**Hand-over note after customer visit**

The customer is a specialist robot maker that sells through dealers to laboratories and system integrators. They need an omnidirectional mobile robot base: a low, wheeled, self-driving platform that moves in any direction and turns on the spot. It will carry bins, arms or a humanoid trunk. They expect to sell 150 a year at a middle price, so cost matters, but downtime at a dealer's customer matters more.

What they asked for:

- **Payload:** 100 kg. Their pedestals exist already: four M8 screws on 174 × 224 mm, with cables dropping through the middle.
- **Driving:** 1.5 m/s laden on the level, and ramps of 15 %. It must also stand on such a ramp with the power off.
- **Floors:** indoor, dry and hard, IP20. Lift gaps and sills of 30 mm must be crossed laden, in any direction of travel.
- **Size:** at most 800 long and 650 wide, turning within a 900 mm circle. Deck no higher than 350 mm, and nothing of the base above 400 mm.
- **Mass:** under 100 kg without payload.
- **Energy:** 48 V, eight hours at an average of 250 W. It charges itself at their existing dock, whose two contacts are 64 mm apart and 194 mm above the floor.
- **Sensing:** obstacles on every side.
- **Safety:** the emergency stop must work without software. One person must be able to push a dead robot clear.
- **Service:** battery and fuses are changed with the payload still bolted on. Dealers have hand tools only, and must be able to change a worn wheel.

The maker is a sheet-metal and machine shop. It will not pay for large moulds or press tools at this volume. Two fitters do all the assembly, so work should be done and tested at a bench where possible.

**Design reasoning**

**1. Loads come first**

I size for the limits: 100 kg of base and 100 kg of payload.

- Standing: 200 × 9.81 / 4 = 490 N a wheel.
- 15 % ramp: 200 × 9.81 × 0.148 = 291 N. Rolling drag at 2 % adds 39 N.
- Sills: a hit at 0.5 m/s may put 2.2 to 2.8 kN on one wheel. This is an estimate, still to be tested, and it governs the structure.

**2. Four plain wheels, each steered and driven**

Mecanum wheels need no steering. But moving sideways they meet a sill with rollers only some 25 to 30 mm thick, so a 30 mm sill stops them. Two steered drives with two castors cost less, but while one drive climbs, only the other pushes. With four steered drives, two still push when a whole end climbs.

The steering axes stand at X ±240, Y ±178. To spin, each wheel turns atan(240/178) = 53°.

**3. A 140 mm wheel with motor and brake inside**

On a 30 mm sill, a 140 wheel touches the edge 55° from the vertical; a 100 wheel touches it at 66° and needs 1.6 times the push. A larger wheel would raise the deck.

A geared motor beside the wheel would widen the part that swings, so I choose a direct-drive hub motor:

- Torque: 330 N × 0.07 / 4 = 5.8 N·m needed, 6.5 rated.
- Speed: 205 rpm gives 1.5 m/s.
- Power-off brake inside the stator: 291 × 0.07 / 4 = 5.1 N·m needed, 8 available.

The wheel hangs on one side of its 42CrMo4 axle. At the link's face a sill hit gives 2.8 kN × 37 mm over 765 mm³, or 135 MPa.

**4. Sprung, so that all four wheels touch**

Each wheel swings on a link, 64 mm from its pivot. The coil-over acts at 1.58 times the wheel's lever, so its 19 N/mm becomes 19 × 1.58² = 47 N/mm at the wheel. The full payload lowers the deck by 245 / 47 = 5 mm. Travel is 13 up and 6 down.

The wheel's load acts 50 mm outboard of the link. The two pivot bushes are therefore spread to 25 mm between centres, in a fork wider than the leg. The link is 42CrMo4, the leg 7075.

**5. Steering in a thin stack**

Turning a standing tyre takes about 0.8 × 490 N × 45 mm / 4 = 4.4 N·m. A pancake gear motor (5 N·m rated) drives a 21:63 gear pair and gives 13 N·m after losses, 39 at peak. At peak the teeth carry 39 / 0.04725 = 825 N.

Housing, lid and motor end at 272 mm, under a deck whose underside is at 301. A motor in line above the shaft would block the wheel's lead, so it stands beside the shaft.

One crossed-roller bearing, 50 × 80 × 13, takes force and tilt together: 2.8 kN plus 2 × 326 N·m / 65 mm makes 12.8 kN, against 20.9. Range is ±125°, with sensors at 120° and screws as hard stops.

**6. A lead that twists instead of a slip ring**

The wheel's power, brake and signals share one 7 mm torsion cable. It lies in two laps on a tray above the steering motor: 125° over 0.775 m is 161° a metre, against 180 allowed. A separate bow behind the wheel takes the spring's travel.

**7. The battery lies across the middle**

Lengthwise, the pack would have to pass between the turning carriers, which leave only about 146 mm; it is 210 wide. Across, it slides out through the right hatch. All ten blade fuses face the left hatch.

Two 3 mm bulkheads and a floor form the bay. A 6 mm S355 axle plate at each end carries two corners. Taking half its width, a sill hit that pushes the wheel up and outward gives at worst 2.8 kN × 156 mm / 1,470 mm³ = 297 MPa, against 355. The 156 mm is the slant from bulkhead to wheel centre. That moment goes on into the 3 mm bulkhead and, through the deck posts, into the deck. Without the posts, half above and half below the plate would put 218 N·m / 368 mm³ = 594 MPa into the bulkhead, against 235. How they share it must be worked out before release, with gussets if the posts take too little, and then tested. The plate's seats open sideways, so a finished corner slides in.

**8. Deck, skin and senses**

The deck is 6 mm 6061 on bulkhead flanges and four posts. Each M8 point carries 245 N, 34 mm from a flange: 8.3 N·m on a strip 160 wide gives 9 MPa. The skin is one strip of 1.5 mm steel, because a moulded shell would need the tool we cannot buy.

Two 270° lidars at opposite corners look all round. A depth camera looks ahead, and two ultrasonic sensors look out at each end.

**9. Stop and release by wiring**

The stop button opens a safety relay, which cuts drive torque, brake supply and the motor contactor directly. A hold-to-run button first opens that same loop and then frees the brakes, so the robot can be pushed but not driven. With a flat pack, the release draws on a small battery of its own on the front bulkhead. The brakes take 4 × 18 = 72 W, or 80 W ahead of a 90 % converter, so its 6.5 Wh last 4.9 minutes. After that, any 24 to 58 V supply at the rear panel powers the release.

A dead robot's wheels keep their last angles, so after a spin it could only be turned on the spot. Each carrier's head therefore has two sockets for a hand lever, one outboard and one toward the robot's end. One serves from one end of the steering range to 15° past straight ahead, the other from the opposite end to 45° past, so one is always in reach. The lever, an 8 mm rod cranked 20 mm down to pass under the skin, comes with each robot. The stop button is pressed before the lever goes in and stays pressed until it is out, because a steering drive that woke would swing it with up to 39 N·m / 0.33 m = 118 N. The tyre takes 4.4 N·m and the unpowered gears perhaps the 2 they lose in driving: 6.4 N·m / 0.33 m = 19 N.

**Making**

- *Sheet and plate (frame, skin, deck, trays):* laser-cut, bent where needed. Tenons locate the welded frame. The seats are cut narrow and milled after welding, since welding moves them.
- *Steering housings, lids, heads, legs, links:* milled, with related bores in one set-up.
- *Shafts, axles, carriers, covers, rims:* turned; bearing seats on the steering shafts and axles are ground.
- *Hand lever:* bent from steel rod.
- *Camera cradle:* printed in nylon. *Tyres:* moulded on their rims, the one moulding tool, and a small one.
- *Bought:* motors, brakes, bearings, dampers, drivers, batteries, computer, sensors.

**Assembly and service**

1. Weld, mill and coat the frame; fit drivers, posts, rails, release battery and ledges.
2. Fill the electrics tray on the bench and lower it in.
3. Build and run each corner on the bench, slide it in from the side, bolt it from above and plug it in.
4. Lay the looms; fit skin, deck, lidars, battery and hatches.
5. To change a wheel, jack the robot, pull the axle plug and undo one nut.

**Check against the brief**

- *100 kg payload, M8 pattern:* met standing, with the load's centre near the middle. Sill shocks, and tipping under a tall load, are to be tested. The greatest height of the load's centre must be worked out for an emergency stop and a sill, and the track widened if the trunk lies higher, for which the 650 mm limit leaves 42 a side.
- *1.5 m/s, 15 % ramp, holding:* met, with 6.5 N·m against 5.8 and 8 against 5.1. The drive's margin is thin, so motor heat on long ramps is to be tested.
- *30 mm gaps:* met; the wheel drops 1.6 mm.
- *30 mm sills:* missed from a standstill, where I expect about 19 laden. From rest, 30 is hardest for the trailing pair when driving sideways, which bears 608 N a wheel while the leading pair, at its peak of 16 N·m, pulls with 229: 608 N × 57.4 mm − 229 N × 40 mm = 25.7 N·m a wheel. That is 9.7 over the peak, and the motor already fills its rim, so a robot stopped at a sill must back off and take a run-up. Whether the customer allows that is still to be asked; if not, wheel and motor must grow. The 9.7 fades out over the first 12° (0.21 rad), so the pair lacks 2 × 9.7 × 0.21 / 2 = 2 J. A run-up of 0.5 m/s brings 200 × 0.5² / 2 = 25 J, of which a hard hit leaves cos² 55°, or 8 J. With it the robot should pass; to be tested. The lowest part beside the wheel, a link eye, stands 39 mm up at ride height; at the ends of travel about 35 is left.
- *Size:* met. Some steering angles swing a carrier about 30 mm outside the skin, so the worst case is about 690 × 565, in a circle of about 810. Deck 307, lidars 353.
- *Mass:* met at 85 kg.
- *Eight hours:* met with a new pack, not surely with an aged one. Thirteen cells in series average 46.8 V. To last until the cells have lost a fifth, the pack must hold 8 h × 250 W / 46.8 V / 0.8 = 53.4 Ah. It holds 55, in 13 × 11 cells of 5 Ah, which gives 10.3 h new and 8.2 h aged. The pack's lower limit of 42 V may cost that last margin; if a discharge test shows so, it needs 13 × 12 cells. At 22 × 22 × 71 mm and 70 g a cell, the 13 × 11 fill 4.9 of the case's 10.1 litres and weigh 10 of the pack's 16 kg.
- *Dock:* met, 64 mm apart and 194 mm up; contacts 22 mm high absorb the 5 mm change in ride height.
- *Obstacles on every side:* missed low down. The lidars scan above the deck, so low objects beside the robot go unseen. Both sides need low sensors, which must also stop the steering before a carrier swings out onto a foot. Their kind, their places and how soon the steering then stands still must be worked out. What the rear's ultrasonic sensors, 255 mm up, see near the floor is to be tested.
- *Stop without software:* met by the circuit, to be tested.
- *Pushing a dead robot:* met on the level by the sums, with 39 N to push, about 19 N at the hand lever to straighten a wheel, and 4.9 minutes of release on a flat pack. Not shown on the 15 % ramp, where uphill takes 330 N and freed brakes let the robot run down until the button is let go: a way for one person to move it there must be worked out. The lever's pull and the release battery's time are to be tested.
- *Battery, fuses, wheel:* met. A whole corner still needs deck and skin off, and so the payload. If the customer, still to be asked, can't bear that downtime, the skin must be split.
- *IP20:* missed. A 12.5 mm ball must stay out, but between steering housing and skin each open seat leaves 250 − 234 = 16 mm, and the deck opening has no cover. Both need covers, then to be tested. *Price:* not costed; to be done before release.

**Still to be drawn into the model below**

- *Before release:* track if the trunk needs it, gussets if the posts take too little, larger wheels and motors or a split skin if the customer needs them, side sensors, hand lever, covers for seats and deck opening.

design.py (build123d, millimetres) builds the pieces and their assembly, and ends with product, the parts list, where each made piece names the folder of its shop programs. Its other words: bodies: what moves as one, the first standing still; joins: how the copies of a body hold; joints: a tree, each at 0 in the pose drawn; stops: copies that meet at the end of a range; loops: pins that close a linkage; couples: gears, screws, belts and cables; rolls: how it runs on the floor; springs: their two ends; cables: drawn only; order: each copy with the way it comes from, and how far; show: about six seconds of the product at work; along: threaded on before the wire is fixed; bends: pressed aside as the other moves; carries: the load of its use; yearly: how many are made in a year; spec: the ratings, loads, sizes and flows of such a product; drives: what moves each axis; tools: tool points with their payload. Part 1 of 5:

FILE: design.py
"""Four-wheel-steered, four-wheel-driven mobile robot base. X is forward, Y left, Z up."""
import math

from build123d import *


# ---- Threads and fits
PITCH = {2.5: 0.45, 3: 0.5, 4: 0.7, 5: 0.8, 6: 1, 8: 1.25}
CORE = {2.5: 2.05, 3: 2.5, 4: 3.3, 5: 4.2, 6: 5, 8: 6.8}
CLEAR = {2.5: 2.9, 3: 3.4, 4: 4.5, 5: 5.5, 6: 6.6, 8: 9}
COUNTERBORE = {3: 6.5, 4: 7.5, 6: 11}
CLINCH = {3: (4.2, 6.3, 1.5), 4: (5.4, 7.9, 2), 5: (6.4, 8.7, 2), 8: (10.5, 12.7, 5.5)}  # self-clinching nuts: hole, body, height
CLINCH_HOLE = {m: size[0] for m, size in CLINCH.items()}
SUNK_HEAD = 2.24  # ISO 10642 head, in thread diameters
SLIP, LEAD = 0.04, 0.5  # play of a pilot, off the shaft; lead-in chamfer
EDGE_BREAK = 0.3  # on cut edges that a hand meets
DOWEL_PRESS, DOWEL_SLIP = -0.02, 0.03  # reamed holes for ISO 2338 pins
UP, DOWN = (Align.CENTER, Align.CENTER, Align.MIN), (Align.CENTER, Align.CENTER, Align.MAX)


def pair(x, y):
    return [(x, -y), (x, y)]


def four(x, y):
    return pair(-x, y) + pair(x, y)


def polar(r, angle, x=0):
    return (x + r * math.cos(math.radians(angle)), r * math.sin(math.radians(angle)))


def ring_of(r, count, start=0, x=0):
    return [polar(r, start + 360 * k / count, x) for k in range(count)]


# ---- Skin, hatch and deck
LENGTH, WIDTH, HEIGHT, CORNER_R = 673, 503, 307, 56.5
SKIN_T, SKIN_BOTTOM, SKIRT_BOTTOM, SKIRT_X = 1.5, 160, 72, 131
SKIRT_TOP_X = SKIRT_X + SKIN_BOTTOM - SKIRT_BOTTOM  # the skirt rises at 45 degrees
INSIDE_X, INSIDE_Y = LENGTH / 2 - SKIN_T, WIDTH / 2 - SKIN_T
REAR_GAP = 125  # half the opening for the port panel
DECK_T, OPENING, OPENING_R = 6, (255, 160), 4
DECK_Z = HEIGHT - DECK_T
TAB_W, TAB_L, TAB_HOLE, TAB_Y, RELIEF = 20, 17, 10.5, 150, (1.5, 4)
EDGE_SCREWS = pair(0, WIDTH / 2 - TAB_HOLE) + four(LENGTH / 2 - TAB_HOLE, TAB_Y)
EDGE_SCREW_SINK, EDGE_SCREW_HOLE = 3.5, 4
FLANGE_SCREW, POST_AT = (136, 138), (174, 186)
PAYLOAD_NUTS = four(87, 112)  # M8 clinch nuts under the deck
PAYLOAD_THREADS = {6: pair(-126, 90) + four(240, 156) + four(216, 195) + pair(-242, 52) + pair(165, 54),
                   5: pair(-110, 156) + pair(27, 156) + pair(163, 156) + pair(0, 216)}
HATCH_X, HATCH_BOTTOM, HATCH_TOP, HATCH_CLIP, HATCH_GAP = 127.5, 75, 260, 20, 1
HATCH_SCREWS = [(s * x, z) for s in (-1, 1) for x, z in ((123, 87), (123, 198), (78, 255.5))]
TONGUE_X, TONGUE_PLAY = 59, 1  # the bay floor shows under the hatch
HATCH_FRAME_T, HATCH_LEDGE, HATCH_LAP, TAB_NOTCH = 3, 8.5, 14, (26, 7)
FOOT_W, FOOT_H, FOOT_L, FOOT_T, FOOT_AT = 24, 28, 35, 2, (308, 170)  # brackets between skin and axle plates

# ---- Sensors and controls on the outside
CAMERA_Z, CAMERA_WINDOW = 204, (80, 18)
CAMERA, CAMERA_SCREW = (90, 25, 25), 22.5  # depth camera with two M3 threads 45 apart
CRADLE_WALL, CRADLE_SCREWS = 3, [(-41, 17), (41, 17)]
SONAR_Y, SONAR_Z, SONAR_NOSE, SONAR_EAR, SONAR_FLANGE, SONAR_DEEP = 171, 255, (29, 15), 18.5, 7, 15
STOP_X, STOP_Z, STOP_SCREWS = 222, 274, four(21, 15)
STOP_COLLAR, STOP_HOLE, STOP_WELL, STOP_DEEP = 29.5, 22.3, 31, 47  # 22 mm push-button standard
STOP_HOLDER, STOP_FLOOR = (52, 53, 12), 2.5
STOP_PIN_AT, STOP_PIN_DEEP, STOP_PIN_ROOM = (STOP_X, STOP_HOLDER[2] / 2 - INSIDE_Y), 8.5, 3.5  # a pin leads a blow on the button into the deck
LIDAR_AT, LIDAR_TURN = (283, 190), 45
LIDAR_FOOT, LIDAR_BASE, LIDAR_BASE_H, LIDAR_HEAD, LIDAR_H = (68, 60, 5), 50, 16, 48, 41
LIDAR_WAIST, LIDAR_CAP, LIDAR_BLEND = 43, 6, 2  # the window narrows toward the base, under a cap with a blended edge
LIDAR_FOOT_SCREWS = [(29.5, 0)] + pair(-29.5, 20)
LIDAR_SCREWS, LIDAR_CABLE_HOLE = four(19, 19), 14
PANEL_T, PANEL_Y, PANEL_SHOULDER, PANEL_HOLE = 3, 145, 295, 22.2  # M22 panel fittings
PANEL_SCREWS = [(y, z) for y in (-135, 135) for z in (185, 283)]
PANEL_FITTINGS = [("Antenna", -95, 274), ("Push button", -57, 274), ("Push button", -19, 274), ("Push button", 19, 274), ("Main switch", 57, 274),
                  ("Antenna", 95, 274), ("Network port", -36, 234), ("USB port", 0, 234), ("Stop port", 36, 234), ("Payload outlet", 72, 234),
                  ("Charge port", 108, 234), ("Release button", -72, 234), ("Rescue port", -108, 234)]
FITTING_DEEP = 24
DOCK_Z, DOCK_BLOCK, DOCK_CONTACT, DOCK_SINK = 194, (150, 34, 6), (50, 22, 5), 3
DOCK_PITCH, CONTACT_SCREW, DOCK_SCREW, DOCK_WINDOW = 32, 18, 67, (50, 18)
CONTACT_SLEEVE, SLEEVE_HOLE = (5.3, 10, 10), 11  # the M5 stud clamps contact, sleeve and lug metal to metal, clear of the block
LUG, LUG_BARREL, LUG_WASHER, LOCK_WASHER = (8.5, 1.7, 15.75), (3.1, 4.8, 7), (5.3, 10, 1), (5.1, 9.2, 1.2)  # palm width, thickness, reach; rings: bore, outside, length

# ---- Welded frame and battery bay
BAY_X, BAY_Y, BAY_T, FLOOR_Z = 121, 245, 3, 75
FLOOR_TOP, WALL_X = FLOOR_Z + BAY_T, BAY_X + BAY_T
FLANGE_X = 150
PLATE_Z, PLATE_T, PLATE_X, PLATE_R = 171, 6, 330, 52
SEAT_Z = PLATE_Z + PLATE_T
TENON_W, TENON_Y, TENON_PLAY = 40, (-150, 150), 0.4
GATE_Y, GATE_Z, GATE = (-205, 0, 205), 272, (32, 26)  # cable grommets: hole and bore
POST_D, POST_THREAD = 16, 16
TRAY_Z, TRAY_T, TRAY_X, TRAY_Y = 225, 3, BAY_X - 3, 238
TRAY_HEEL, TRAY_FLANGE = 188, 21  # its left end is bent up and carries the fuse panel
FUSE_PANEL, FUSE_PANEL_Z, FUSE_PANEL_SCREWS = (230, 92), 212, [(x, -23) for x in (-95, 0, 95)]  # it stands behind the left hatch, and every fuse pulls out toward that; its y runs down
TRAY_SCREW, TRAY_SLOT = (109, 150), (8.5, 5.5)  # the slots take up the welded frame's scatter
LEDGE, LEDGE_TAB, LEDGE_Z = (450, 20, 22), 20, TRAY_Z - TRAY_T  # length, foot, upright; the foot is three tabs
LEDGE_SCREWS = [(y, LEDGE_Z - 15) for y in (-215, 0, 215)]
BATTERY, BATTERY_Y, BATTERY_Z, RUNNER, RUNNER_NOSE = (210, 380, 127), -200, 85, (8, 5), 20
RAIL_X, RAIL_LIP, RAIL_BACK, RAIL_H, RAIL_PLAY = 93, 106, 117.5, 22, 1
RAMP_L, RAMP_TOE, FLARE_L, FLARE = 40, 0.5, 160, 7  # at each end the seat falls to the floor, and the lip opens upward and sideways
RAIL_SCREWS, RAIL_SINK = [(100.5, y) for y in (-185, -10, 165)], 0.6  # their heads lie below the pack's way
LATCH, LATCH_SCREWS, LATCH_SLOT = (180, 36, 34), [(-72, -23), (72, -23)], (CLEAR[5] + 4, CLEAR[5])  # width, foot, upright; it is set against the pack
SOCKET, SOCKET_Z, SOCKET_SCREW, SOCKET_TAIL = (84, 30, 15), 140, 35, (32, 24)
SOCKET_BUSH, SOCKET_FLOAT, WIDE_WASHER = (6, BAY_T + 0.3), 1.5, (4.3, 16, 1.2)  # the screws clamp its bushes, and it floats in the bracket
POLES_AT, POLE_D, POLE_L, POLE_TAIL = [(-10, 0), (10, 0)], 8, 17, 8
GUIDES_AT, GUIDE_L, GUIDE_TIP = [(-24, 0), (24, 0)], 29, (3, 7)  # two tapered pins line it up before the poles meet
SIGNAL_AT, SIGNAL_BLOCK = (0, 9), (10, 5, 12)  # the management board's RS-485
BUFFER, BUFFER_PLATE, BUFFER_THREAD, BUFFER_X, BUFFER_Z = (25, 20), 2, 6, 55, 100  # two rubber buffers are the pack's end stop
BRACKET, BRACKET_SCREWS = (180, 34, 86), [(-72, -22), (72, -22)]
BRACKET_Y = BATTERY_Y + BATTERY[1] + BUFFER[1]

# ---- Electrics on the tray and bulkheads
COMPUTER_AT, COMPUTER, COMPUTER_SCREWS = (-35, 88), (140, 110, 60), four(55, 61)
COMPUTER_PORTS = {"LAN": (-42, 12), "USB": (-27, 12), "24 V": (-12, 12), "camera": (3, 12), "serial": (18, 26), "aerial 1": (-42, 26), "aerial 2": (-27, 26)}
EAR_T, EAR_L, PLUG_H = 3, 12, 4
UNITS = {"Fuse block": ((81, 0), (64, 66, 20)), "Contactor": ((80, 131), (40, 40, 30)), "Braking chopper": ((80, 88), (44, 44, 10)),
         "Converter": ((62, -130), (74, 74, 32)), "Network switch": ((-55, -85), (80, 56, 22)), "Safety relay": ((-50, -160), (80, 56, 24)),
         "Electronic fuse": ((54, -212), (96, 40, 22)), "Release converter": ((-62, -214), (74, 44, 20)),
         "Inertial unit": ((0, -4), (32, 28, 12)), "Charge diode": ((-210, 0), (56, 60, 20)),
         "Release battery": ((215, 133), (40, 56, 24))}  # place and size; the release battery's place is its y and z on the front bulkhead
TRAY_UNITS = [unit for unit in UNITS if unit not in ("Fuse block", "Charge diode", "Release battery")]  # the block sits on the fuse panel, the diode on the rear axle plate, which cools it
UNIT_PLUGS = {"Fuse block": [(25, 7), (25, -15), (-25, 14), (25, 25), (-25, 0), (-25, -13), (-25, -26), (25, -27)], "Contactor": [(11, 0), (-11, 0), (0, -12), (0, 12)],
              "Braking chopper": [(0, 0)], "Converter": [(20, 26), (20, -26)],
              "Electronic fuse": [(38, 10), (-19, 10), (-38, 10), (19, 10), (-28, -10), (28, -10), (0, 10), (-9, -10), (9, -10)],
              "Release converter": [(26, 12), (-26, 12), (-10, 12), (26, -12), (-10, -12)],
              "Network switch": [(-30, 14), (-15, 14), (0, 0), (15, -14), (30, 0)],
              "Safety relay": [(30, 0), (30, 18), (20, -18), (-10, 18), (-28, 18), (10, 18), (14, 2), (-2, 2), (-19, 2), (33, -18), (-10, -18)], "Inertial unit": [(0, 0)],
              "Charge diode": [(-19, 21), (-19, 7), (-19, -7), (-19, -21), (12, 8), (12, -8), (12, -22)], "Release battery": [(0, 15)]}
BLOCK_FUSES, FUSE_PROUD = {20: (29, 9), 0: (29, 9), -20: (19, 5)}, 10  # heads of the main, charge and release fuses, by their place across the block
BOARD_T, BOARD_HOLE = 1.6, 3.2
SOCKET_HEIGHTS = {"power": 10.1, "signal": 5.7, "switch": 11.1, "controller": 7.1, "supply": 7.1, "computer": 7.1}
POWER_AT, POWER_BOARD, POWER_SCREWS, POWER_POST = (-36, 0), (156, 80), four(73, 35) + pair(0, 35), 10  # on the fuse panel
POWER_PLUGS = {"bus": (56, 27), "return": (56, -8), "rear left": (-56, -2), "outlet": (-38, -2), "rear right": (-20, -2), "front right": (-2, -2), "front left": (16, -2),
               "chopper": (34, -2), "battery": (67, -24), "contactor": (53, -24), "switch": (24, -25), "converter": (11, -25), "controller": (-58, -25)}
CONTROLLER_AT, CONTROLLER, CONTROLLER_SCREWS, CONTROLLER_POST = (78, 15), (70, 100), four(30, 45), 40
CONTROLLER_PLUGS = {"supply": (27, 32), "CAN front": (27, 19), "CAN rear": (27, 7), "sonar front": (27, -7), "sonar rear": (27, -23),
                    "buttons": (12, -44), "inertial": (-12, -44), "computer": (-28, -28), "battery": (-8, 45), "charge": (8, 45)}
TERMINAL_AT, TERMINAL, TERMINAL_WAYS = (-3, 16), (22, 47, 14), 9
DRIVER, DRIVER_Y, DRIVER_Z, DRIVER_SCREWS = (150, 97, 31), 96, 238, four(71, 41)
DRIVER_PLUGS, DRIVER_ROWS, DRIVER_END_PLUG = (18, 48), (26, -5), 20
DRIVER_END_ROWS = {"bus or CAN": 26, "24 V": 12, "stop": -2, "CAN link": -16, "24 V and stop link": -30}

# ---- Wheel modules
AXIS_X, AXIS_Y, WHEEL_R = 240, 178, 70
STEER_RANGE = 125

# Steering unit, x inboard
HOUSING_HALF, HOUSING_END, HOUSING_H, HOUSING_R = 56, 99, 36, 10
SPIGOT_D, SEAT_FLARE, GEAR_ROOM, PINION_ROOM = 88, 6, 104, 44  # the seat is open to the side, so that a whole corner slides in
RING_BEARING, RING_LIP, RING_SHOULDER = (50, 80, 13), 9, 72  # crossed roller bearing 50 x 80 x 13
SEAL_W, SEAL_LEDGE, SEAL_OPENING = 7, 1.5, 64  # rotary shaft seal 60 x 72 x 7 under the bearing
BEARING_Z = PLATE_Z + RING_LIP
GEAR_Z = BEARING_Z + RING_BEARING[2]
RETAINER_D, RETAINER_T, RETAINER_SCREWS, RETAINER_THREAD = 102, 5, ring_of(45, 8, 22.5), 9.5
RING_CLAMP = 0.25  # the ring stands proud of its seat, so that the retainer clamps it and lands on its rim before it yields
MOUNT_SCREWS, LID_SCREWS, LID_DOWELS, LID_THREAD, LID_DOWEL_DEEP = four(43, 50), pair(87, 44), pair(66, 44), 10, 8.5
LID_Z, LID_T = SEAT_Z + HOUSING_H, 8
LID_TOP = LID_Z + LID_T
MODULE, GEAR_TEETH, PINION_TEETH, BACKLASH = 1.5, 63, 21, 0.06
CENTRES = MODULE * (GEAR_TEETH + PINION_TEETH) / 2
GEAR_BORE, GEAR_FOOT, GEAR_FACE, GEAR_HUB, GEAR_H = 36, (60, 6), 12, 54, 29
PINION_BORE, PINION_FACE, PINION_Z, PINION_PASS = 14, 14, 199, 37
KEY, KEY_SHAFT, KEY_HUB, KEYWAY_R = (6, 20), 3.5, 2.8, 0.5  # DIN 6885 A 6 x 6 x 20
PINION_KEY, PINION_KEY_SHAFT, PINION_KEY_HUB = (5, 12), 3, 2.3  # DIN 6885 A 5 x 5 x 12
REDUCER_RATIO, REDUCER_D, REDUCER_H, MOTOR_H, MOTOR_PLUG = 10, 57, 24, 27, (36, 9, 14)  # one pancake gear motor, 57 x 51
REDUCER_PILOT, REDUCER_SCREWS, REDUCER_THREAD = (40, 3), ring_of(25, 6), 7  # its case: pilot 40, six M3 on a 50 circle
OUTPUT_D, OUTPUT_OUT, OUTPUT_PILOT, OUTPUT_SCREWS = 35, 3.5, (12, 2), ring_of(13.5, 6, 30)  # its output flange: pilot 12, six M3 on a 27 circle
STUB_FLANGE, STUB_L, STUB_THREAD = (36, LID_TOP - OUTPUT_OUT - PINION_Z - PINION_FACE), PINION_FACE - 0.5, 10.5  # the pinion's shaft
SHAFT_Z, SHAFT_FOOT, SHAFT_BORE, SHAFT_THREAD, SHAFT_L, SHAFT_KEY_Z = 167, 60, 20, (35, 1.5), 68, 39
SHAFT_SCREWS, SHAFT_SCREW_THREAD, SHAFT_DOWELS, DOWEL_DEEP = four(17, 11), 12, [(-22, 0)], 7
SHAFT_BELL = 5  # the bore's lower mouth is flared for the wheel lead
DISC_T, FINGER_R, FINGER_W, DISC_PIN, DISC_PIN_DEEP, DISC_PIN_HOLE = 4, 44, 20, (-22.5, 0), 8.5, 4.1
STOP_R, STOP_HEAD = 33.5, 8.5
STOP_ANGLE = STEER_RANGE + math.degrees(math.asin((FINGER_W + STOP_HEAD) / 2 / STOP_R))
HARD_STOPS = [polar(STOP_R, 180 + s * STOP_ANGLE) for s in (1, -1)]
SENSOR, SENSOR_GAP, SENSOR_SCREW, SENSOR_ANGLES = (8, 20, 8), 1, 6, (180, 180 + 133, 180 - 133)  # home, and two limits that trip at 120 degrees
SENSOR_R = FINGER_R + SENSOR_GAP + SENSOR[0] / 2  # the long, wide finger keeps the stop screws over three sensing ranges from the faces

# Carrier and suspension: x toward the leg's nose, y inboard, heights from the floor
HEAD_Z, HEAD_T, HEAD_R, HEAD_OUT = 157, 12, 36, 8
LEVER_SOCKET, LEVER_Y = (8.2, 13), 30  # two sockets for the hand lever that turns a dead wheel, drilled from just outside the head's edge
LEG_Y, LEG_T = 50, 26
PIVOT, PIVOT_D, NOSE_R, FORK_W, FORK_TOP = (64, 62), 15, 14, 18, 95
NOSE_W, NOSE_TOP = 34, 105  # the fork is wider than the leg, and runs into it at 45 degrees
NOSE_FLARE = (NOSE_W - LEG_T) / 2
TONGUE_T, TONGUE_R, TONGUE_ROOT = 15.8, 12.5, 23
UPPER_EYE, LOWER_EYE, EYE_D, EYE_R, EYE_SLOT = (-22, 147), (-42, 48), 6, 9, 10.4
EYE_SLOT_END = 8
LEG_OUTLINE = [(UPPER_EYE[0] - EYE_R, HEAD_Z, 0), (*UPPER_EYE, EYE_R), (2, 128, -10), (*PIVOT, NOSE_R), (36, HEAD_Z, 0)]
LINK_OUTLINE = [(*PIVOT, TONGUE_R), (0, WHEEL_R, 17), (-24, 59, -7), (*LOWER_EYE, EYE_R)]
HEAD_OUTLINE = [(0, -HEAD_OUT, HEAD_R), (HEAD_R - 3, 59, 5), (5 - HEAD_R, 59, 5)]
LEG_SCREWS, LEG_THREAD, LEG_SCREW_SINK = pair(6, 7) + pair(21, 7), 12.5, 6.5
LEG_DOWELS, LEG_DOWEL, LEG_DOWEL_DEEP = [(-3, 0), (30, 0)], (6, 16), 9  # two hardened dowels hold the wheel's toe
BUSH = (17, 9, 23, 1)  # outside, length, flange, flange thickness
PIN_PLAY, PIVOT_HEAD, PIVOT_THREAD_L, EYE_HEAD, CLIP = 0.03, (19, 2), 12.5, (10, 1.5), (5, 0.7)
PIVOT_SOCKET, PIVOT_LAND, PIVOT_WASHER = (6, 5), 1, (8.4, 24, 2)  # hexagon socket that holds the pin; plain land that centres the washer
DAMPER_L = math.dist(UPPER_EYE, LOWER_EYE)
DAMPER_TILT = math.degrees(math.atan2(UPPER_EYE[0] - LOWER_EYE[0], UPPER_EYE[1] - LOWER_EYE[1]))
BUMP, DROOP, DAMPER_D, SEAT_D, SEAT_AT, COLLAR_T = 22, 9.5, 20, 32, 17, 6
DAMPER_END, BUMP_RUBBER = 54, (8, 17, 16)  # the body meets the rubber over the last 8 of the stroke
SPRING_WIRE, SPRING_D, SPRING_COILS, SPRING_FREE = 4, 31, 7, 77  # 19 N/mm
SPRING_L = DAMPER_L - 2 * SEAT_AT

# Wheel lead: a bow behind the wheel takes the spring's travel, a loop on a tray the steering, and between them it is clamped
LEAD_D, FIXED_BEND, BOW_BEND = 7, 4, 8  # bends in diameters
LEAD_PLUG = (12, 23)  # on the wheel lead at the driver, and on both ends of the servo's leads
AXLE_SOCKET, AXLE_PLUG, AXLE_BOOT, BOOT_ANGLE = (12, 6, 8), (16, 8, 13, 18), (11, 12, 22), 190  # thread, nose, stem; nut and head, across and high; across, height, reach
BOW, BOW_ENDS = [(-92, 52, 67), (-100, 4, 94)], (26, 28)  # its two middle corners, and how far the other two lie from boot and clip
LEAD_WAY, LEAD_SLOT, LEAD_RISE, LEAD_OFF = 200, 9, 3, 5.5  # the head's slot opens rearward, a little outboard; the lead turns up on the far side of the bore
LEAD_GROMMET, LEAD_SQUEEZE = (24, 2, 10), 0.5  # in the top of the shaft: flange, its thickness, length; oversize
P_CLIP = (LEAD_D, 10, 1.2, 11.5)  # bore, width, band, screw
CLIP_AXIS = P_CLIP[2] + LEAD_D / 2
GUARD_T, GUARD_W, GUARD_START, GUARD_KNEE, GUARD_BEND, GUARD_TILT, GUARD_TAIL = 1.5, 34, 10, 32.5, 6, 35, 23
GUARD_SCREWS, GUARD_THREAD, GUARD_CLIP = pair(26, 8.5), 5.5, 15
LOOP_POST_AT, LOOP_POST, LOOP_Y = (90, 28), 60, 108  # inboard and to each side; the tray's middle, inboard
LOOP_BENDS, LOOP_RISE = (53, 57, 61.5), 8  # radii of the first lap and the second's two halves; the lead comes in over them
LOOP_T, LOOP_FLOOR, LOOP_EDGE, LOOP_LUG, FENCE = 1.5, 63, 57, 14, (67, 40, 13)  # the fences' reach, width and height
LOOP_Z = LID_TOP + LOOP_POST
LOOP_END = 2 * (LOOP_BENDS[1] - LOOP_BENDS[2]) - LOOP_BENDS[0]  # where the clip holds it, from the tray's middle

# Hub motor, z inboard from the middle of the tread
TREAD_W, TREAD_EDGE, RIM_R, RIM_W = 45, 3, 62.5, 46
COVER_R, COVER_EDGE, COVER_FLAT, COVER_FACE, CAP = 63.5, 28.5, 48, 31, (32, 32.5)
WHEEL_SCREWS, WHEEL_SCREW_SEAT, WHEEL_PHASE = ring_of(58, 6), 25.2, -23
RIM_THREAD, RIM_BORE, RIM_STEP, SPIGOT_L, SPIGOT_WALL, COVER_FLOOR = 9.5, 108, 104, 3, 2.5, 26.5
SPIGOT_PLAY, OUTER_PRESS, INNER_PRESS = 0.1, 0.02, 0.028  # P7 seats with shoulders, for bearings of C3 play; both grip up to 75 deg C
STATOR_D, STATOR_BORE, STACK, SLOTS, POLES, MAGNET_T, WINDING = 101, 70, 32, 27, 30, 3, (38, 46.5, 4.5)
OUTER_BEARING, INNER_BEARING, OUTER_GAP, BEARING_GAP, WAVE_H = (17, 30, 7), (20, 42, 12), 18, 15, 0.9  # 6903 and 6004
OUTER_BOSS, INNER_BOSS, OUTER_SHOULDER, INNER_SHOULDER, INNER_BOSS_Z, INNER_HUB = 36, 49, 27, 36, 13, (54, 33)
BRAKE_D, BRAKE_BORE, BRAKE_L, ARMATURE_T, BRAKE_GAP, BRAKE_ROOM = 63, 37, 23, 3.5, 0.3, 64  # power-off brake inside the stator
BRAKE_SCREWS, ARMATURE_SCREWS, ARMATURE_RIVETS, BRAKE_THREAD = ring_of(22, 4, 45), ring_of(25, 3), ring_of(25, 3, 60), 7.5
LEAF, HEAD_PASS = (42, 58, 0.5), 7  # the armature's leaf spring is screwed to the cover; the heads pass through the plate
RIVET, RIVET_RELIEF = (3, 5, 1.2), (6.5, 1.5)  # shank, head and its height; its room in the cover
SHIM = (3.05, 6, 0.5)  # DIN 988, under the leaf: picked from 0.1 to 0.9 for a gap of 0.3 +- 0.05, and made up as the brake wears
GAUGE_AT, GAUGE_THREAD = ARMATURE_RIVETS[1:2], 8  # a dial gauge reads the gap as the stroke of this rivet, with the wheel closed
BRAKE_OUTLET, BRAKE_OUTLET_AT = (6, 2.8, 3.5), (28, -4.4)  # its lead leaves in the carrier's notch
SHIM_Z = SPIGOT_L - RIM_W / 2
ARMATURE_Z = SHIM_Z + SHIM[2] + LEAF[2]
BRAKE_BACK = ARMATURE_Z + ARMATURE_T + BRAKE_GAP + BRAKE_L
CIRCLIP_GROOVE, CIRCLIP_T = (44.5, 1.85), 1.75  # DIN 472 42
STATOR_KEY, STATOR_KEY_SHAFT, STATOR_KEY_HUB, STATOR_KEY_Z = (3, 10), 1.8, 1.4, -2  # DIN 6885 A 3 x 3 x 10
AXLE_SHOULDER, AXLE_SEAT, AXLE_COLLAR, AXLE_END, AXLE_THREAD, AXLE_BORE, AXLE_WASHER = 23.5, 24, 26, 77, (16, 1.5), 8, (17, 30.7, 3.4)
SPIDER_Z, SPIDER_WEB, SPIDER_RIM, SPIDER_ROOM, SPIDER_PRESS, SPIDER_NOTCH = (-9, 5, 21.5), 12, 74, 56, 0.05, 12
LEAD_HOLE, LEAD_SLEEVE, LEAD_Z, ENCODER, TARGET, TARGET_HOLE = 8, (6.4, 8), 10, (12, 10), (6, 2.5), 6.1
HALL_ANGLES, HALL_NOTCH, HALL_PLUG_H = [k * 360 / SLOTS for k in (-3, 0, 3)], (3.7, 4.8, 3), 4.3
HALL_ARC, HALL_R, HALL_SCREWS, HALL_THREAD, HALL_PLUG = 128, (25.5, 50.5), [polar(32, a) for a in (-50, 50)], 6, (29.5, 0)


def run_out(pitch):
    return 2 * pitch


def relieved(d, pitch, z, end):
    """Half section of a threaded end that rises from z: relief groove, thread, chamfer."""
    root, deep = d / 2 - 0.8 * pitch, 0.8 * pitch
    return [(root, z), (root, z + run_out(pitch)), (d / 2, z + run_out(pitch)), (d / 2, end - deep), (root, end)]


def step(d, z0, z1, lead=LEAD):
    """Half section of a diameter from z0 to z1, with a lead-in at z1."""
    return [(d / 2, z0), (d / 2, z1 - math.copysign(lead, z1 - z0)), (d / 2 - lead, z1)]


def mouth(d, z, way, lead=LEAD):
    """Half section of a bore's chamfered mouth at z; the bore runs on in the direction way."""
    return [(d / 2 + lead, z), (d / 2, z + way * lead)]


# Half sections of the turned pieces
SHAFT_STEPS = (BEARING_Z - SHAFT_Z, GEAR_Z - SHAFT_Z - 0.3, 51.5)
SHAFT_OUTSIDE = (step(SHAFT_FOOT - SLIP, SHAFT_STEPS[0], 0)[:0:-1] + step(SHAFT_FOOT - SLIP, 0, SHAFT_STEPS[0], 1)[1:] + step(RING_BEARING[0], *SHAFT_STEPS[:2])
                 + step(GEAR_BORE - SLIP, *SHAFT_STEPS[1:]) + relieved(*SHAFT_THREAD, SHAFT_STEPS[2], SHAFT_L))
SHAFT_INSIDE = mouth(SHAFT_BORE, SHAFT_L, -1, 1) + mouth(SHAFT_BORE, 0, 1, SHAFT_BELL)[::-1]
GEAR_TIP, PINION_TIP = MODULE * (GEAR_TEETH + 2), MODULE * (PINION_TEETH + 2)
GEAR_RIM, COVE = (GEAR_FOOT[1], GEAR_FOOT[1] + GEAR_FACE), 1
GEAR_OUTSIDE = (step(GEAR_FOOT[0], GEAR_RIM[0] - COVE, 0)[::-1] + [(GEAR_FOOT[0] / 2 + COVE, GEAR_RIM[0]), *[(GEAR_TIP / 2, z) for z in GEAR_RIM], (GEAR_HUB / 2 + COVE, GEAR_RIM[1])]
                + step(GEAR_HUB, GEAR_RIM[1] + COVE, GEAR_H))
GEAR_INSIDE = mouth(GEAR_BORE, GEAR_H, -1) + mouth(GEAR_BORE, 0, 1)[::-1]
PINION_OUTSIDE = step(PINION_TIP, PINION_FACE / 2, 0)[:0:-1] + step(PINION_TIP, 0, PINION_FACE)[1:]
PINION_INSIDE = mouth(PINION_BORE, PINION_FACE, -1) + mouth(PINION_BORE, 0, 1)[::-1]
STUB_SHANK = step(PINION_BORE - 0.02, 0, -STUB_L)[::-1] + [(STUB_FLANGE[0] / 2, 0)]
STUB_PILOT = [(STUB_FLANGE[0] / 2, STUB_FLANGE[1])] + step(OUTPUT_PILOT[0] - SLIP, STUB_FLANGE[1], STUB_FLANGE[1] + OUTPUT_PILOT[1])
STUB_KEY_Z = -STUB_L / 2
PIVOT_L, EYE_PIN_L = NOSE_W + 0.3, LEG_T + 3
PIVOT_OUTSIDE = (step(PIVOT_HEAD[0], 0, -PIVOT_HEAD[1])[::-1] + step(PIVOT_D - PIN_PLAY, 0, PIVOT_L, 0.3) + [(8 / 2, PIVOT_L), (8 / 2, PIVOT_L + PIVOT_LAND)]
                 + relieved(8, PITCH[8], PIVOT_L + PIVOT_LAND, PIVOT_L + PIVOT_THREAD_L))
CLIP_Z = (LEG_T + 0.2, LEG_T + 1)
EYE_PIN_OUTSIDE = (step(EYE_HEAD[0], 0, -EYE_HEAD[1], 0.3)[::-1] + [((EYE_D - PIN_PLAY) / 2, 0), ((EYE_D - PIN_PLAY) / 2, CLIP_Z[0]), (CLIP[0] / 2, CLIP_Z[0]), (CLIP[0] / 2, CLIP_Z[1])]
                   + step(EYE_D - PIN_PLAY, CLIP_Z[1], EYE_PIN_L))
AXLE_START, LINK_FACES = -OUTER_GAP - OUTER_BEARING[2], (LEG_Y - LEG_T / 2, LEG_Y + LEG_T / 2)
INNER_BEARING_END, WAVE_SEAT = BEARING_GAP + INNER_BEARING[2], WAVE_H - OUTER_GAP
AXLE_OUTBOARD = (step(OUTER_BEARING[0], WAVE_SEAT, AXLE_START)[::-1] + step(AXLE_SHOULDER, SPIDER_Z[0], WAVE_SEAT, 0.3)[::-1]
                 + step(AXLE_SEAT + SPIDER_PRESS, SPIDER_Z[1], SPIDER_Z[0])[::-1] + [(AXLE_COLLAR / 2, SPIDER_Z[1]), (AXLE_COLLAR / 2, BEARING_GAP)])
AXLE_INBOARD = ([(INNER_BEARING[0] / 2, BEARING_GAP), (INNER_BEARING[0] / 2, INNER_BEARING_END)] + step(INNER_BEARING[0] - SLIP, INNER_BEARING_END + 1, LINK_FACES[1] - 0.5)
                + relieved(*AXLE_THREAD, LINK_FACES[1] - 0.5, AXLE_END))
AXLE_INSIDE = mouth(AXLE_BORE, AXLE_END, -1) + [(AXLE_BORE / 2, AXLE_START + ENCODER[1]), (ENCODER[0] / 2, AXLE_START + ENCODER[1])] + mouth(ENCODER[0], AXLE_START, 1)[::-1]
SLEEVE_L, SLEEVE_BORE = LINK_FACES[0] - INNER_BEARING_END, INNER_BEARING[0] + 0.2
SPIDER_OUTSIDE = step(STATOR_BORE - SLIP, STACK / 2, SPIDER_Z[0])[::-1] + step(SPIDER_RIM, STACK / 2, SPIDER_Z[2], 0.3)
SPIDER_INSIDE = (mouth(SPIDER_ROOM, SPIDER_Z[2], -1, 0.3) + [(SPIDER_ROOM / 2, SPIDER_WEB), (AXLE_COLLAR / 2 + 0.5, SPIDER_WEB), (AXLE_COLLAR / 2 + 0.5, SPIDER_Z[1])]
                 + mouth(AXLE_SEAT, SPIDER_Z[1], -1) + mouth(AXLE_SEAT, SPIDER_Z[0], 1)[::-1])
RIM_OUTSIDE = [(RIM_R, -RIM_W / 2), (RIM_R, RIM_W / 2)]
RIM_INSIDE = mouth(RIM_BORE, RIM_W / 2, -1) + [(RIM_BORE / 2, -STACK / 2), (RIM_STEP / 2, -STACK / 2)] + mouth(RIM_STEP, -RIM_W / 2, 1)[::-1]
COVER_FRONT = [(COVER_R, COVER_EDGE - 1), (COVER_R - 1, COVER_EDGE), (COVER_FLAT, COVER_FACE)]
OUTER_COVER_FRONT = COVER_FRONT + step(CAP[0], COVER_FACE, CAP[1])
INNER_COVER_FRONT = COVER_FRONT + step(INNER_HUB[0], COVER_FACE, INNER_HUB[1])
OUTER_SEAT, INNER_SEAT = OUTER_BEARING[1] - OUTER_PRESS, INNER_BEARING[1] - INNER_PRESS
OUTER_COVER_INSIDE = [(OUTER_SHOULDER / 2, COVER_FLOOR), (OUTER_SHOULDER / 2, -AXLE_START), (OUTER_SEAT / 2, -AXLE_START)] + mouth(OUTER_SEAT, OUTER_GAP, 1)[::-1]
INNER_COVER_INSIDE = mouth(INNER_SEAT, INNER_HUB[1], -1, 0.3) + [(INNER_SEAT / 2, BEARING_GAP), (INNER_SHOULDER / 2, BEARING_GAP), (INNER_SHOULDER / 2, INNER_BOSS_Z)]
CIRCLIP_Z = (INNER_BEARING_END, INNER_BEARING_END + CIRCLIP_GROOVE[1])


def cover_back(boss, bore, boss_z):
    """Half section of a wheel cover's motor side: bearing boss, spigot and flange."""
    return (step(boss, RIM_W / 2 - SPIGOT_L, boss_z)[::-1] + step(bore - SPIGOT_PLAY, RIM_W / 2, RIM_W / 2 - SPIGOT_L)[::-1] + [(COVER_R, RIM_W / 2)])


# ---- Features that many pieces share
def half_section(points):
    with BuildSketch(Plane.XZ) as section:
        Polygon(*points, align=None)
    return section.sketch


def wrapped(circles):
    """The outline that runs counter-clockwise round circles (x, y, r); a negative r is hollow, 0 a corner."""
    spans = []
    for (x0, y0, r0), (x1, y1, r1) in zip(circles, circles[1:] + circles[:1]):
        turn = math.atan2(y1 - y0, x1 - x0) - math.asin((r1 - r0) / math.hypot(x1 - x0, y1 - y0))
        way = (math.cos(turn), math.sin(turn))
        spans.append(((x0 + r0 * way[1], y0 - r0 * way[0]), (x1 + r1 * way[1], y1 - r1 * way[0]), way, r1))
    with BuildSketch() as outline:
        with BuildLine():
            for (start, end, way, r), following in zip(spans, spans[1:] + spans[:1]):
                Line(start, end)
                if r:
                    TangentArc(end, following[0], tangent=way)
        make_face()
    return outline.sketch


def angle_section(foot, upright, t):
    """A right-angle bend of inside radius t in the YZ plane: the heel at the origin, the foot toward -y, the upright toward +z."""
    with BuildSketch(Plane.YZ) as section:
        Polygon((0, 0), (0, upright), (-t, upright), (-t, t), (-foot, t), (-foot, 0), align=None)
        for corner, r in (((0, 0, 0), 2 * t), ((-t, t, 0), t)):
            fillet(section.vertices().sort_by_distance(corner)[0], r)
    return section.sketch


def break_edges(sheet, t):
    """Chamfers both sides of each cut face, a strip as wide as the sheet is thick."""
    cuts = [face for face in sheet.faces() if 2 * face.area < t * sum(edge.length for edge in face.edges())]
    chamfer([edge for face in cuts for edge in face.edges() if not math.isclose(edge.length, t, abs_tol=0.01)], EDGE_BREAK)


def holes(face, points, d, depth):
    """Plain holes into a face: a plane whose z points out of the piece."""
    with Locations(*[face.location * Pos(p) for p in points]):
        Cylinder(d / 2, depth, align=DOWN, mode=Mode.SUBTRACT)


def countersinks(face, points, d, mouth_d):
    with Locations(*[face.location * Pos(p) for p in points]):
        Cone(d / 2, mouth_d / 2, (mouth_d - d) / 2, align=DOWN, mode=Mode.SUBTRACT)


def sunk_holes(face, points, m, depth):
    holes(face, points, CLEAR[m], depth)
    countersinks(face, points, CLEAR[m], SUNK_HEAD * m + 0.2)


def drilled_depth(m, depth):
    return depth + 3 * PITCH[m]


def blind_threads(face, points, m, depth):
    holes(face, points, m, depth)
    holes(face, points, CORE[m], drilled_depth(m, depth))


def dowel_holes(face, points, d, depth):
    """Blind reamed holes for pressed pins, drilled 1 deeper."""
    holes(face, points, d + DOWEL_PRESS, depth)
    holes(face, points, d - 0.2, depth + 1)


def lift(z):
    return Pos(0, 0, z)


def top(z):
    return Plane.XY.offset(z)


def under(z):
    """A face that looks down; its y runs against the piece's."""
    return Plane(origin=(0, 0, z), x_dir=(1, 0, 0), z_dir=(0, 0, -1))


def flipped(points):
    return [(x, -y) for x, y in points]


def keyseat(r, z, key, depth):
    """A closed keyseat on the +x side of a shaft along z."""
    with BuildSketch(Plane.YZ.offset(r - depth)) as seat:
        with Locations((0, z)):
            SlotOverall(key[1], key[0], rotation=90)
    extrude(seat.sketch, amount=depth + 1, mode=Mode.SUBTRACT)


def tooth_gaps(teeth, z):
    """The gaps of an involute gear, 20 degrees, with a tooth on +x."""
    pitch_r, pressure = MODULE * teeth / 2, math.radians(20)
    base, root, tip = pitch_r * math.cos(pressure), pitch_r - 1.25 * MODULE, pitch_r + 1.1 * MODULE

    def flank(r, side):
        roll = math.acos(min(base / r, 1))
        return polar(r, side * math.degrees(math.pi / teeth / 2 + BACKLASH / 2 / pitch_r + math.tan(roll) - roll - math.tan(pressure) + pressure))

    foot = max(base, root + 0.25 * MODULE)
    with BuildSketch(top(z)) as gaps:
        with BuildLine(mode=Mode.PRIVATE) as line:
            for side in (-1, 1):
                ThreePointArc(flank(foot, side), flank(pitch_r, side), flank(tip, side))
                ThreePointArc(flank(foot, side), (root + 0.15 * MODULE, 0.83 * flank(foot, side)[1]), (root, 0.25 * flank(foot, side)[1]))
            Line((root, 0.25 * flank(foot, -1)[1]), (root, 0.25 * flank(foot, 1)[1]))
            Line(flank(tip, -1), flank(tip, 1))
        with PolarLocations(0, teeth, 180 / teeth):
            add(Face(Wire(line.edges())))
    return gaps.sketch


# ---- Body
def lidar_place(turn):
    return Rot(0, 0, turn) * Pos(*LIDAR_AT, 0) * Rot(0, 0, LIDAR_TURN)


def on_plan(place, points):
    return [tuple((place * Pos(p)).position)[:2] for p in points]


LIDAR_THREADS = [p for turn in (0, 180) for p in on_plan(lidar_place(turn), LIDAR_FOOT_SCREWS)]
LIDAR_HOLES = [LIDAR_AT, (-LIDAR_AT[0], -LIDAR_AT[1])]


def make_deck():
    with BuildPart() as deck:
        with BuildSketch():
            RectangleRounded(2 * INSIDE_X, 2 * INSIDE_Y, CORNER_R)
            RectangleRounded(*OPENING, OPENING_R, mode=Mode.SUBTRACT)
        extrude(amount=DECK_T)
        break_edges(deck, DECK_T)
        face = top(DECK_T)
        holes(face, LIDAR_HOLES, LIDAR_CABLE_HOLE, DECK_T)
        holes(face, EDGE_SCREWS, EDGE_SCREW_HOLE, DECK_T)
        holes(face, EDGE_SCREWS, COUNTERBORE[3], EDGE_SCREW_SINK)
        sunk_holes(face, four(*FLANGE_SCREW), 5, DECK_T)
        sunk_holes(face, four(*POST_AT), 6, DECK_T)
        for m, points in {**PAYLOAD_THREADS, 4: LIDAR_THREADS}.items():
            holes(face, points, m, DECK_T)
        holes(face, PAYLOAD_NUTS, CLINCH_HOLE[8], DECK_T)
        for d, points in [*PAYLOAD_THREADS.items(), (COUNTERBORE[3], EDGE_SCREWS), (CLINCH_HOLE[8], PAYLOAD_NUTS), (LIDAR_CABLE_HOLE, LIDAR_HOLES)]:
            countersinks(face, points, d, d + 2 * EDGE_BREAK)
        holes(under(0), flipped([STOP_PIN_AT]), COUNTERBORE[3], STOP_PIN_ROOM)
    return deck.part


def hatch_outline(grow, bottom):
    """The hatch's outline in x and height, grown at the sides and top, down to the given bottom."""
    x, z, clip = HATCH_X + grow, HATCH_TOP + grow, HATCH_CLIP + grow * (2 - math.sqrt(2))
    return [(-x, bottom), (x, bottom), (x, z - clip), (x - clip, z), (clip - x, z), (-x, z - clip)]


# Outside faces of the skin: x runs to the right as one looks at them, y is the height
RIGHT = Plane(origin=(0, -WIDTH / 2, 0), x_dir=(1, 0, 0), z_dir=(0, -1, 0))
LEFT = Plane(origin=(0, WIDTH / 2, 0), x_dir=(-1, 0, 0), z_dir=(0, 1, 0))
FRONT = Plane(origin=(LENGTH / 2, 0, 0), x_dir=(0, 1, 0), z_dir=(1, 0, 0))
REAR = Plane(origin=(-LENGTH / 2, 0, 0), x_dir=(0, -1, 0), z_dir=(-1, 0, 0))
SKIN_TABS = [(RIGHT, 0), (LEFT, 0)] + [(face, y) for face in (FRONT, REAR) for y in (-TAB_Y, TAB_Y)]
SONARS = [(-SONAR_Y, SONAR_Z), (SONAR_Y, SONAR_Z)]
SONAR_CUTOUT = (SONAR_NOSE[0] + 0.6, SONAR_NOSE[1] + 0.6)
SONAR_SCREWS = [(y + s * SONAR_EAR, z) for y, z in SONARS for s in (-1, 1)]
SKIN_HOLES = [(FRONT, SONAR_SCREWS + [(y, CAMERA_Z + z) for y, z in CRADLE_SCREWS], CLEAR[2.5]), (REAR, SONAR_SCREWS, CLEAR[2.5]), (REAR, PANEL_SCREWS, CLEAR[4]),
              (RIGHT, [(STOP_X, STOP_Z)], STOP_WELL), (RIGHT, [(STOP_X + x, STOP_Z + z) for x, z in STOP_SCREWS], CLEAR[3])]
SKIN_SLOTS = [(FRONT, SONARS, SONAR_CUTOUT), (REAR, SONARS, SONAR_CUTOUT), (FRONT, [(0, CAMERA_Z)], CAMERA_WINDOW)]
SKIRT = [(-SKIRT_X, SKIRT_BOTTOM), (SKIRT_X, SKIRT_BOTTOM), (SKIRT_TOP_X, SKIN_BOTTOM), (-SKIRT_TOP_X, SKIN_BOTTOM)]


def make_skin():
    with BuildPart() as skin:
        with BuildSketch(top(SKIN_BOTTOM)):
            RectangleRounded(LENGTH, WIDTH, CORNER_R)
            RectangleRounded(2 * INSIDE_X, 2 * INSIDE_Y, CORNER_R - SKIN_T, mode=Mode.SUBTRACT)
            with Locations((-LENGTH / 2, 0)):
                Rectangle(4 * SKIN_T, 2 * REAR_GAP, mode=Mode.SUBTRACT)
        extrude(amount=DECK_Z - SKIN_BOTTOM)
        with BuildSketch(RIGHT, LEFT):
            Polygon(*SKIRT, align=None)
        extrude(amount=-SKIN_T)
        with BuildSketch(RIGHT, LEFT):
            Polygon(*hatch_outline(HATCH_GAP, 0), align=None)
        extrude(amount=-SKIN_T, mode=Mode.SUBTRACT)
        for face, points, size in SKIN_SLOTS:
            with BuildSketch(face):
                with Locations(*points):
                    SlotOverall(*size)
            extrude(amount=-SKIN_T, mode=Mode.SUBTRACT)
        for face, points, d in SKIN_HOLES:
            holes(face, points, d, SKIN_T)
        tab = extrude(angle_section(TAB_L, RELIEF[1] + 1, SKIN_T), amount=TAB_W / 2, both=True, mode=Mode.PRIVATE)
        for face, along in SKIN_TABS:  # tabs folded in under the deck, each between two reliefs
            with Locations(face.location * Pos(along, DECK_Z, 0)):
                Box(TAB_W + 2 * RELIEF[0], 2 * RELIEF[1], 2 * SKIN_T, mode=Mode.SUBTRACT)
            with Locations(face.location * Pos(along, DECK_Z, 0) * Rot(90, 0, 0)):
                add(tab)
        break_edges(skin, SKIN_T)
        holes(top(DECK_Z), EDGE_SCREWS, CLINCH_HOLE[3], SKIN_T)
    return skin.part


def make_hatch():
    with BuildPart() as hatch:
        with BuildSketch() as outline:
            Polygon(*hatch_outline(0, HATCH_BOTTOM), align=None)
            fillet(outline.vertices(), 2)
            with Locations((0, FLOOR_Z)):
                Rectangle(2 * (TONGUE_X + TONGUE_PLAY), 2 * (BAY_T + TONGUE_PLAY), mode=Mode.SUBTRACT)
        extrude(amount=SKIN_T)
        break_edges(hatch, SKIN_T)
        holes(top(SKIN_T), HATCH_SCREWS, CLEAR[3], SKIN_T)
    return hatch.part


def make_hatch_frame():  # the deck's edge bears on its top
    with BuildPart() as frame:
        with BuildSketch():
            with Locations((0, DECK_Z)):
                Rectangle(2 * (HATCH_X + HATCH_LAP), DECK_Z - HATCH_BOTTOM, align=(Align.CENTER, Align.MAX))
                RectangleRounded(TAB_NOTCH[0], 2 * TAB_NOTCH[1], 2, mode=Mode.SUBTRACT)
            Polygon(*SKIRT[:3], (SKIRT_TOP_X, HEIGHT), (-SKIRT_TOP_X, HEIGHT), SKIRT[3], align=None, mode=Mode.INTERSECT)
            Polygon(*hatch_outline(-HATCH_LEDGE, 0), align=None, mode=Mode.SUBTRACT)
        extrude(amount=HATCH_FRAME_T)
        holes(top(HATCH_FRAME_T), HATCH_SCREWS, 3, HATCH_FRAME_T)
    return frame.part


def make_skin_foot():
    with BuildPart() as foot:
        extrude(angle_section(FOOT_L, FOOT_H, FOOT_T), amount=FOOT_W / 2, both=True)
        holes(top(FOOT_T), [(0, FOOT_AT[0] - INSIDE_X)], CLEAR[6], FOOT_T)
    return foot.part


DOCK_SCREWS = [(-DOCK_SCREW, 0), (DOCK_SCREW, 0)]
DOCK_CONTACTS = [(-DOCK_PITCH, 0), (DOCK_PITCH, 0)]
CONTACT_SCREWS = [(-CONTACT_SCREW, 0), (CONTACT_SCREW, 0)]
PANEL_NUTS = PANEL_SCREWS + [(x, DOCK_Z) for x, _ in DOCK_SCREWS]


def make_port_panel():
    with BuildPart() as panel:
        with BuildSketch():
            for half, height in ((PANEL_Y, PANEL_SHOULDER), (REAR_GAP + 8, DECK_Z - 0.5)):
                with Locations((0, (SKIN_BOTTOM + height) / 2)):
                    RectangleRounded(2 * half, height - SKIN_BOTTOM, 2)
            with Locations(*[(x, DOCK_Z) for x, _ in DOCK_CONTACTS]):
                SlotOverall(*DOCK_WINDOW, mode=Mode.SUBTRACT)
        extrude(amount=PANEL_T)
        holes(top(PANEL_T), [(-y, z) for _, y, z in PANEL_FITTINGS], PANEL_HOLE, PANEL_T)
        holes(top(PANEL_T), PANEL_NUTS, CLINCH_HOLE[4], PANEL_T)
    return panel.part

def make_dock_block():
    with BuildPart() as block:
        with BuildSketch():
            RectangleRounded(*DOCK_BLOCK[:2], 6)
        extrude(amount=DOCK_BLOCK[2])
        with BuildSketch(top(DOCK_BLOCK[2])):
            with Locations(*DOCK_CONTACTS):
                RectangleRounded(DOCK_CONTACT[0] + 0.5, DOCK_CONTACT[1] + 0.5, 4)
        extrude(amount=-DOCK_SINK, mode=Mode.SUBTRACT)
        holes(top(DOCK_BLOCK[2]), [(x + u, 0) for x, _ in DOCK_CONTACTS for u, _ in CONTACT_SCREWS], CLEAR[3], DOCK_BLOCK[2])
        holes(top(DOCK_BLOCK[2]), DOCK_CONTACTS, SLEEVE_HOLE, DOCK_BLOCK[2])
        sunk_holes(top(DOCK_BLOCK[2]), DOCK_SCREWS, 4, DOCK_BLOCK[2])
    return block.part


def make_dock_contact():
    with BuildPart() as contact:
        with BuildSketch():
            RectangleRounded(*DOCK_CONTACT[:2], 4)
        extrude(amount=DOCK_CONTACT[2])
        sunk_holes(top(DOCK_CONTACT[2]), CONTACT_SCREWS, 3, DOCK_CONTACT[2])
        sunk_holes(top(DOCK_CONTACT[2]), [(0, 0)], 5, DOCK_CONTACT[2])
    return contact.part


def make_lidar_foot():
    with BuildPart() as foot:
        with BuildSketch():
            RectangleRounded(*LIDAR_FOOT[:2], 3)
            Circle(LIDAR_CABLE_HOLE / 2, mode=Mode.SUBTRACT)
        extrude(amount=LIDAR_FOOT[2])
        holes(top(LIDAR_FOOT[2]), LIDAR_FOOT_SCREWS, CLEAR[4], LIDAR_FOOT[2])
        sunk_holes(under(0), LIDAR_SCREWS, 3, LIDAR_FOOT[2])
    return foot.part


def make_camera_cradle():  # z = 0 lies on the inside of the skin
    deep = CAMERA[2] + 0.3
    with BuildPart() as cradle:
        with BuildSketch():
            SlotOverall(CAMERA[0] + 2 * CRADLE_WALL + 1, CAMERA[1] + 2 * CRADLE_WALL + 1)
        extrude(amount=-deep - CRADLE_WALL)
        with Locations(*CRADLE_SCREWS):
            Cylinder(4.5, 12, align=DOWN)
        with BuildSketch():
            SlotOverall(CAMERA[0] + 1, CAMERA[1] + 1)
        extrude(amount=-deep, mode=Mode.SUBTRACT)
        holes(top(0), CRADLE_SCREWS, 3.5, 7)  # heat-set inserts
        holes(top(-deep), [(-CAMERA_SCREW, 0), (CAMERA_SCREW, 0)], CLEAR[3], CRADLE_WALL)
        holes(top(-deep), [(0, 0)], 16, CRADLE_WALL)  # USB plug
    return cradle.part


HOLDER_TOP = Plane(origin=(0, STOP_HOLDER[1] / 2, STOP_HOLDER[2] / 2), x_dir=(1, 0, 0), z_dir=(0, 1, 0))


def make_stop_holder():
    with BuildPart() as holder:
        with BuildSketch():
            RectangleRounded(*STOP_HOLDER[:2], 4)
        extrude(amount=STOP_HOLDER[2])
        face = top(STOP_HOLDER[2])
        holes(face, [(0, 0)], STOP_WELL, STOP_HOLDER[2] - STOP_FLOOR)
        holes(face, [(0, 0)], STOP_HOLE, STOP_HOLDER[2])
        holes(face, STOP_SCREWS, 3, STOP_HOLDER[2])
        dowel_holes(HOLDER_TOP, [(0, 0)], 5, STOP_PIN_DEEP)
    return holder.part


# ---- Frame
def about(centre, points):
    return [(centre[0] + x, centre[1] + y) for x, y in points]


def ears(unit):
    half = UNITS[unit][1][0] / 2 + EAR_L / 2
    return [(-half, 0), (half, 0)]


DIODE_THREADS = about((-UNITS["Charge diode"][0][0], 0), ears("Charge diode"))
RELEASE_WALL = Plane(origin=(BAY_X, *UNITS["Release battery"][0]), x_dir=(0, 0, 1), z_dir=(-1, 0, 0)).location  # inside of the front bulkhead; x runs up
RELEASE_THREADS = [(UNITS["Release battery"][0][0], UNITS["Release battery"][0][1] + u) for u, _ in ears("Release battery")]
MODULE_SEATS, TOOLING_HOLES = pair(AXIS_X, AXIS_Y), pair(160, 100) + pair(310, 100)
MODULE_THREADS = [(x + u, y + v) for x, y in MODULE_SEATS for v, u in MOUNT_SCREWS]


def plate_outline(seat):
    """The axle plate with its two open seats, each so wide and flared at its mouth."""
    flare = SPIGOT_D / 2 + SEAT_FLARE
    with BuildSketch() as outline:
        with Locations((WALL_X, 0)):
            Rectangle(PLATE_X - WALL_X, 2 * BAY_Y, align=(Align.MIN, Align.CENTER))
        fillet(outline.vertices().group_by(Axis.X)[-1], PLATE_R)
        with Locations(*[(WALL_X, y) for y in TENON_Y]):
            Rectangle(2 * BAY_T, TENON_W)
        for x, y in MODULE_SEATS:
            edge = math.copysign(BAY_Y, y)
            SlotCenterPoint((x, edge), (x, y), seat, mode=Mode.SUBTRACT)
            with Locations((x, edge)):
                RegularPolygon(flare, 4, mode=Mode.SUBTRACT)
    return outline.sketch


def make_axle_plate():
    with BuildPart() as plate:
        extrude(plate_outline(SPIGOT_D), amount=PLATE_T)
        face = top(PLATE_T)
        holes(face, MODULE_THREADS, 6, PLATE_T)
        holes(face, TOOLING_HOLES, CLEAR[6], PLATE_T)  # for the welding jig
        holes(face, pair(*FOOT_AT), 5, PLATE_T)
        holes(face, DIODE_THREADS, 4, PLATE_T)
        sunk_holes(under(0), pair(*POST_AT), 6, PLATE_T)
    return plate.part


DRIVER_THREADS = [(s * DRIVER_Y + y, DRIVER_Z + z) for s in (-1, 1) for y, z in DRIVER_SCREWS]
FLANGE_PLACE = Pos(BAY_X, 0, DECK_Z) * Rot(180, 0, 90)
MORTISES = [(y, z + t / 2, t) for y in TENON_Y for z, t in ((FLOOR_Z, BAY_T), (PLATE_Z, PLATE_T))]


def make_bulkhead():
    outside = Plane.YZ.offset(WALL_X)
    with BuildPart() as bulkhead:
        wall = extrude(angle_section(FLANGE_X - BAY_X, DECK_Z - SKIRT_BOTTOM, BAY_T), amount=BAY_Y, both=True, mode=Mode.PRIVATE)
        with Locations(FLANGE_PLACE):
            add(wall)
        break_edges(bulkhead, BAY_T)
        with BuildSketch(outside):
            for y, z, t in MORTISES:
                with Locations((y, z)):
                    Rectangle(TENON_W + TENON_PLAY, t + TENON_PLAY)
        extrude(amount=-BAY_T, mode=Mode.SUBTRACT)
        holes(outside, [(y, GATE_Z) for y in GATE_Y], GATE[0], BAY_T)
        holes(outside, LEDGE_SCREWS, CLEAR[4], BAY_T)
        holes(outside, DRIVER_THREADS, 3, BAY_T)
        holes(outside, RELEASE_THREADS, 4, BAY_T)
        holes(top(DECK_Z), pair(*FLANGE_SCREW), CLINCH_HOLE[5], BAY_T)
    return bulkhead.part


RAIL_NUTS = [(s * x, y) for s in (-1, 1) for x, y in RAIL_SCREWS]
BAY_NUTS = [(x, BATTERY_Y + y) for x, y in LATCH_SCREWS] + [(x, BRACKET_Y - y) for x, y in BRACKET_SCREWS]


def make_bay_floor():
    with BuildPart() as floor:
        with BuildSketch():
            Rectangle(2 * BAY_X, 2 * BAY_Y)
            Rectangle(2 * TONGUE_X, WIDTH)
            with Locations(*[(0, y) for y in TENON_Y]):
                Rectangle(2 * WALL_X, TENON_W)
        extrude(amount=BAY_T)
        break_edges(floor, BAY_T)
        holes(top(BAY_T), RAIL_NUTS, CLINCH_HOLE[4], BAY_T)
        holes(top(BAY_T), BAY_NUTS, CLINCH_HOLE[5], BAY_T)
    return floor.part


POST_L = DECK_Z - SEAT_Z


def make_deck_post():
    with BuildPart() as post:
        Cylinder(POST_D / 2, POST_L, align=UP)
        chamfer(post.edges().filter_by(GeomType.CIRCLE), LEAD)
        for face in (top(POST_L), under(0)):
            blind_threads(face, [(0, 0)], 6, POST_THREAD)
    return post.part


TRAY_NUTS = about(COMPUTER_AT, COMPUTER_SCREWS) + [p for unit in TRAY_UNITS for p in about(UNITS[unit][0], ears(unit))]
TRAY_THREADS = about(CONTROLLER_AT, CONTROLLER_SCREWS)
FUSE_FACE = Plane(origin=(0, TRAY_HEEL + TRAY_T, FUSE_PANEL_Z), x_dir=(1, 0, 0), z_dir=(0, 1, 0))
FUSE_BLOCK_AT = Pos(*UNITS["Fuse block"][0]) * Rot(0, 0, 90)
FUSE_NUTS, FUSE_THREADS = on_plan(FUSE_BLOCK_AT, ears("Fuse block")), about(POWER_AT, POWER_SCREWS)
FLANGE_FACE = Plane(lift(-LEDGE_Z) * FUSE_FACE.location).offset(-TRAY_T)
LEDGE_TABS = (-TRAY_SCREW[1], 0, TRAY_SCREW[1])
LEDGE_FOOT_NUTS = [(y, x - BAY_X) for x, y in pair(*TRAY_SCREW)]
LEDGE_WALL_NUTS = [(y, LEDGE_Z - z) for y, z in LEDGE_SCREWS]
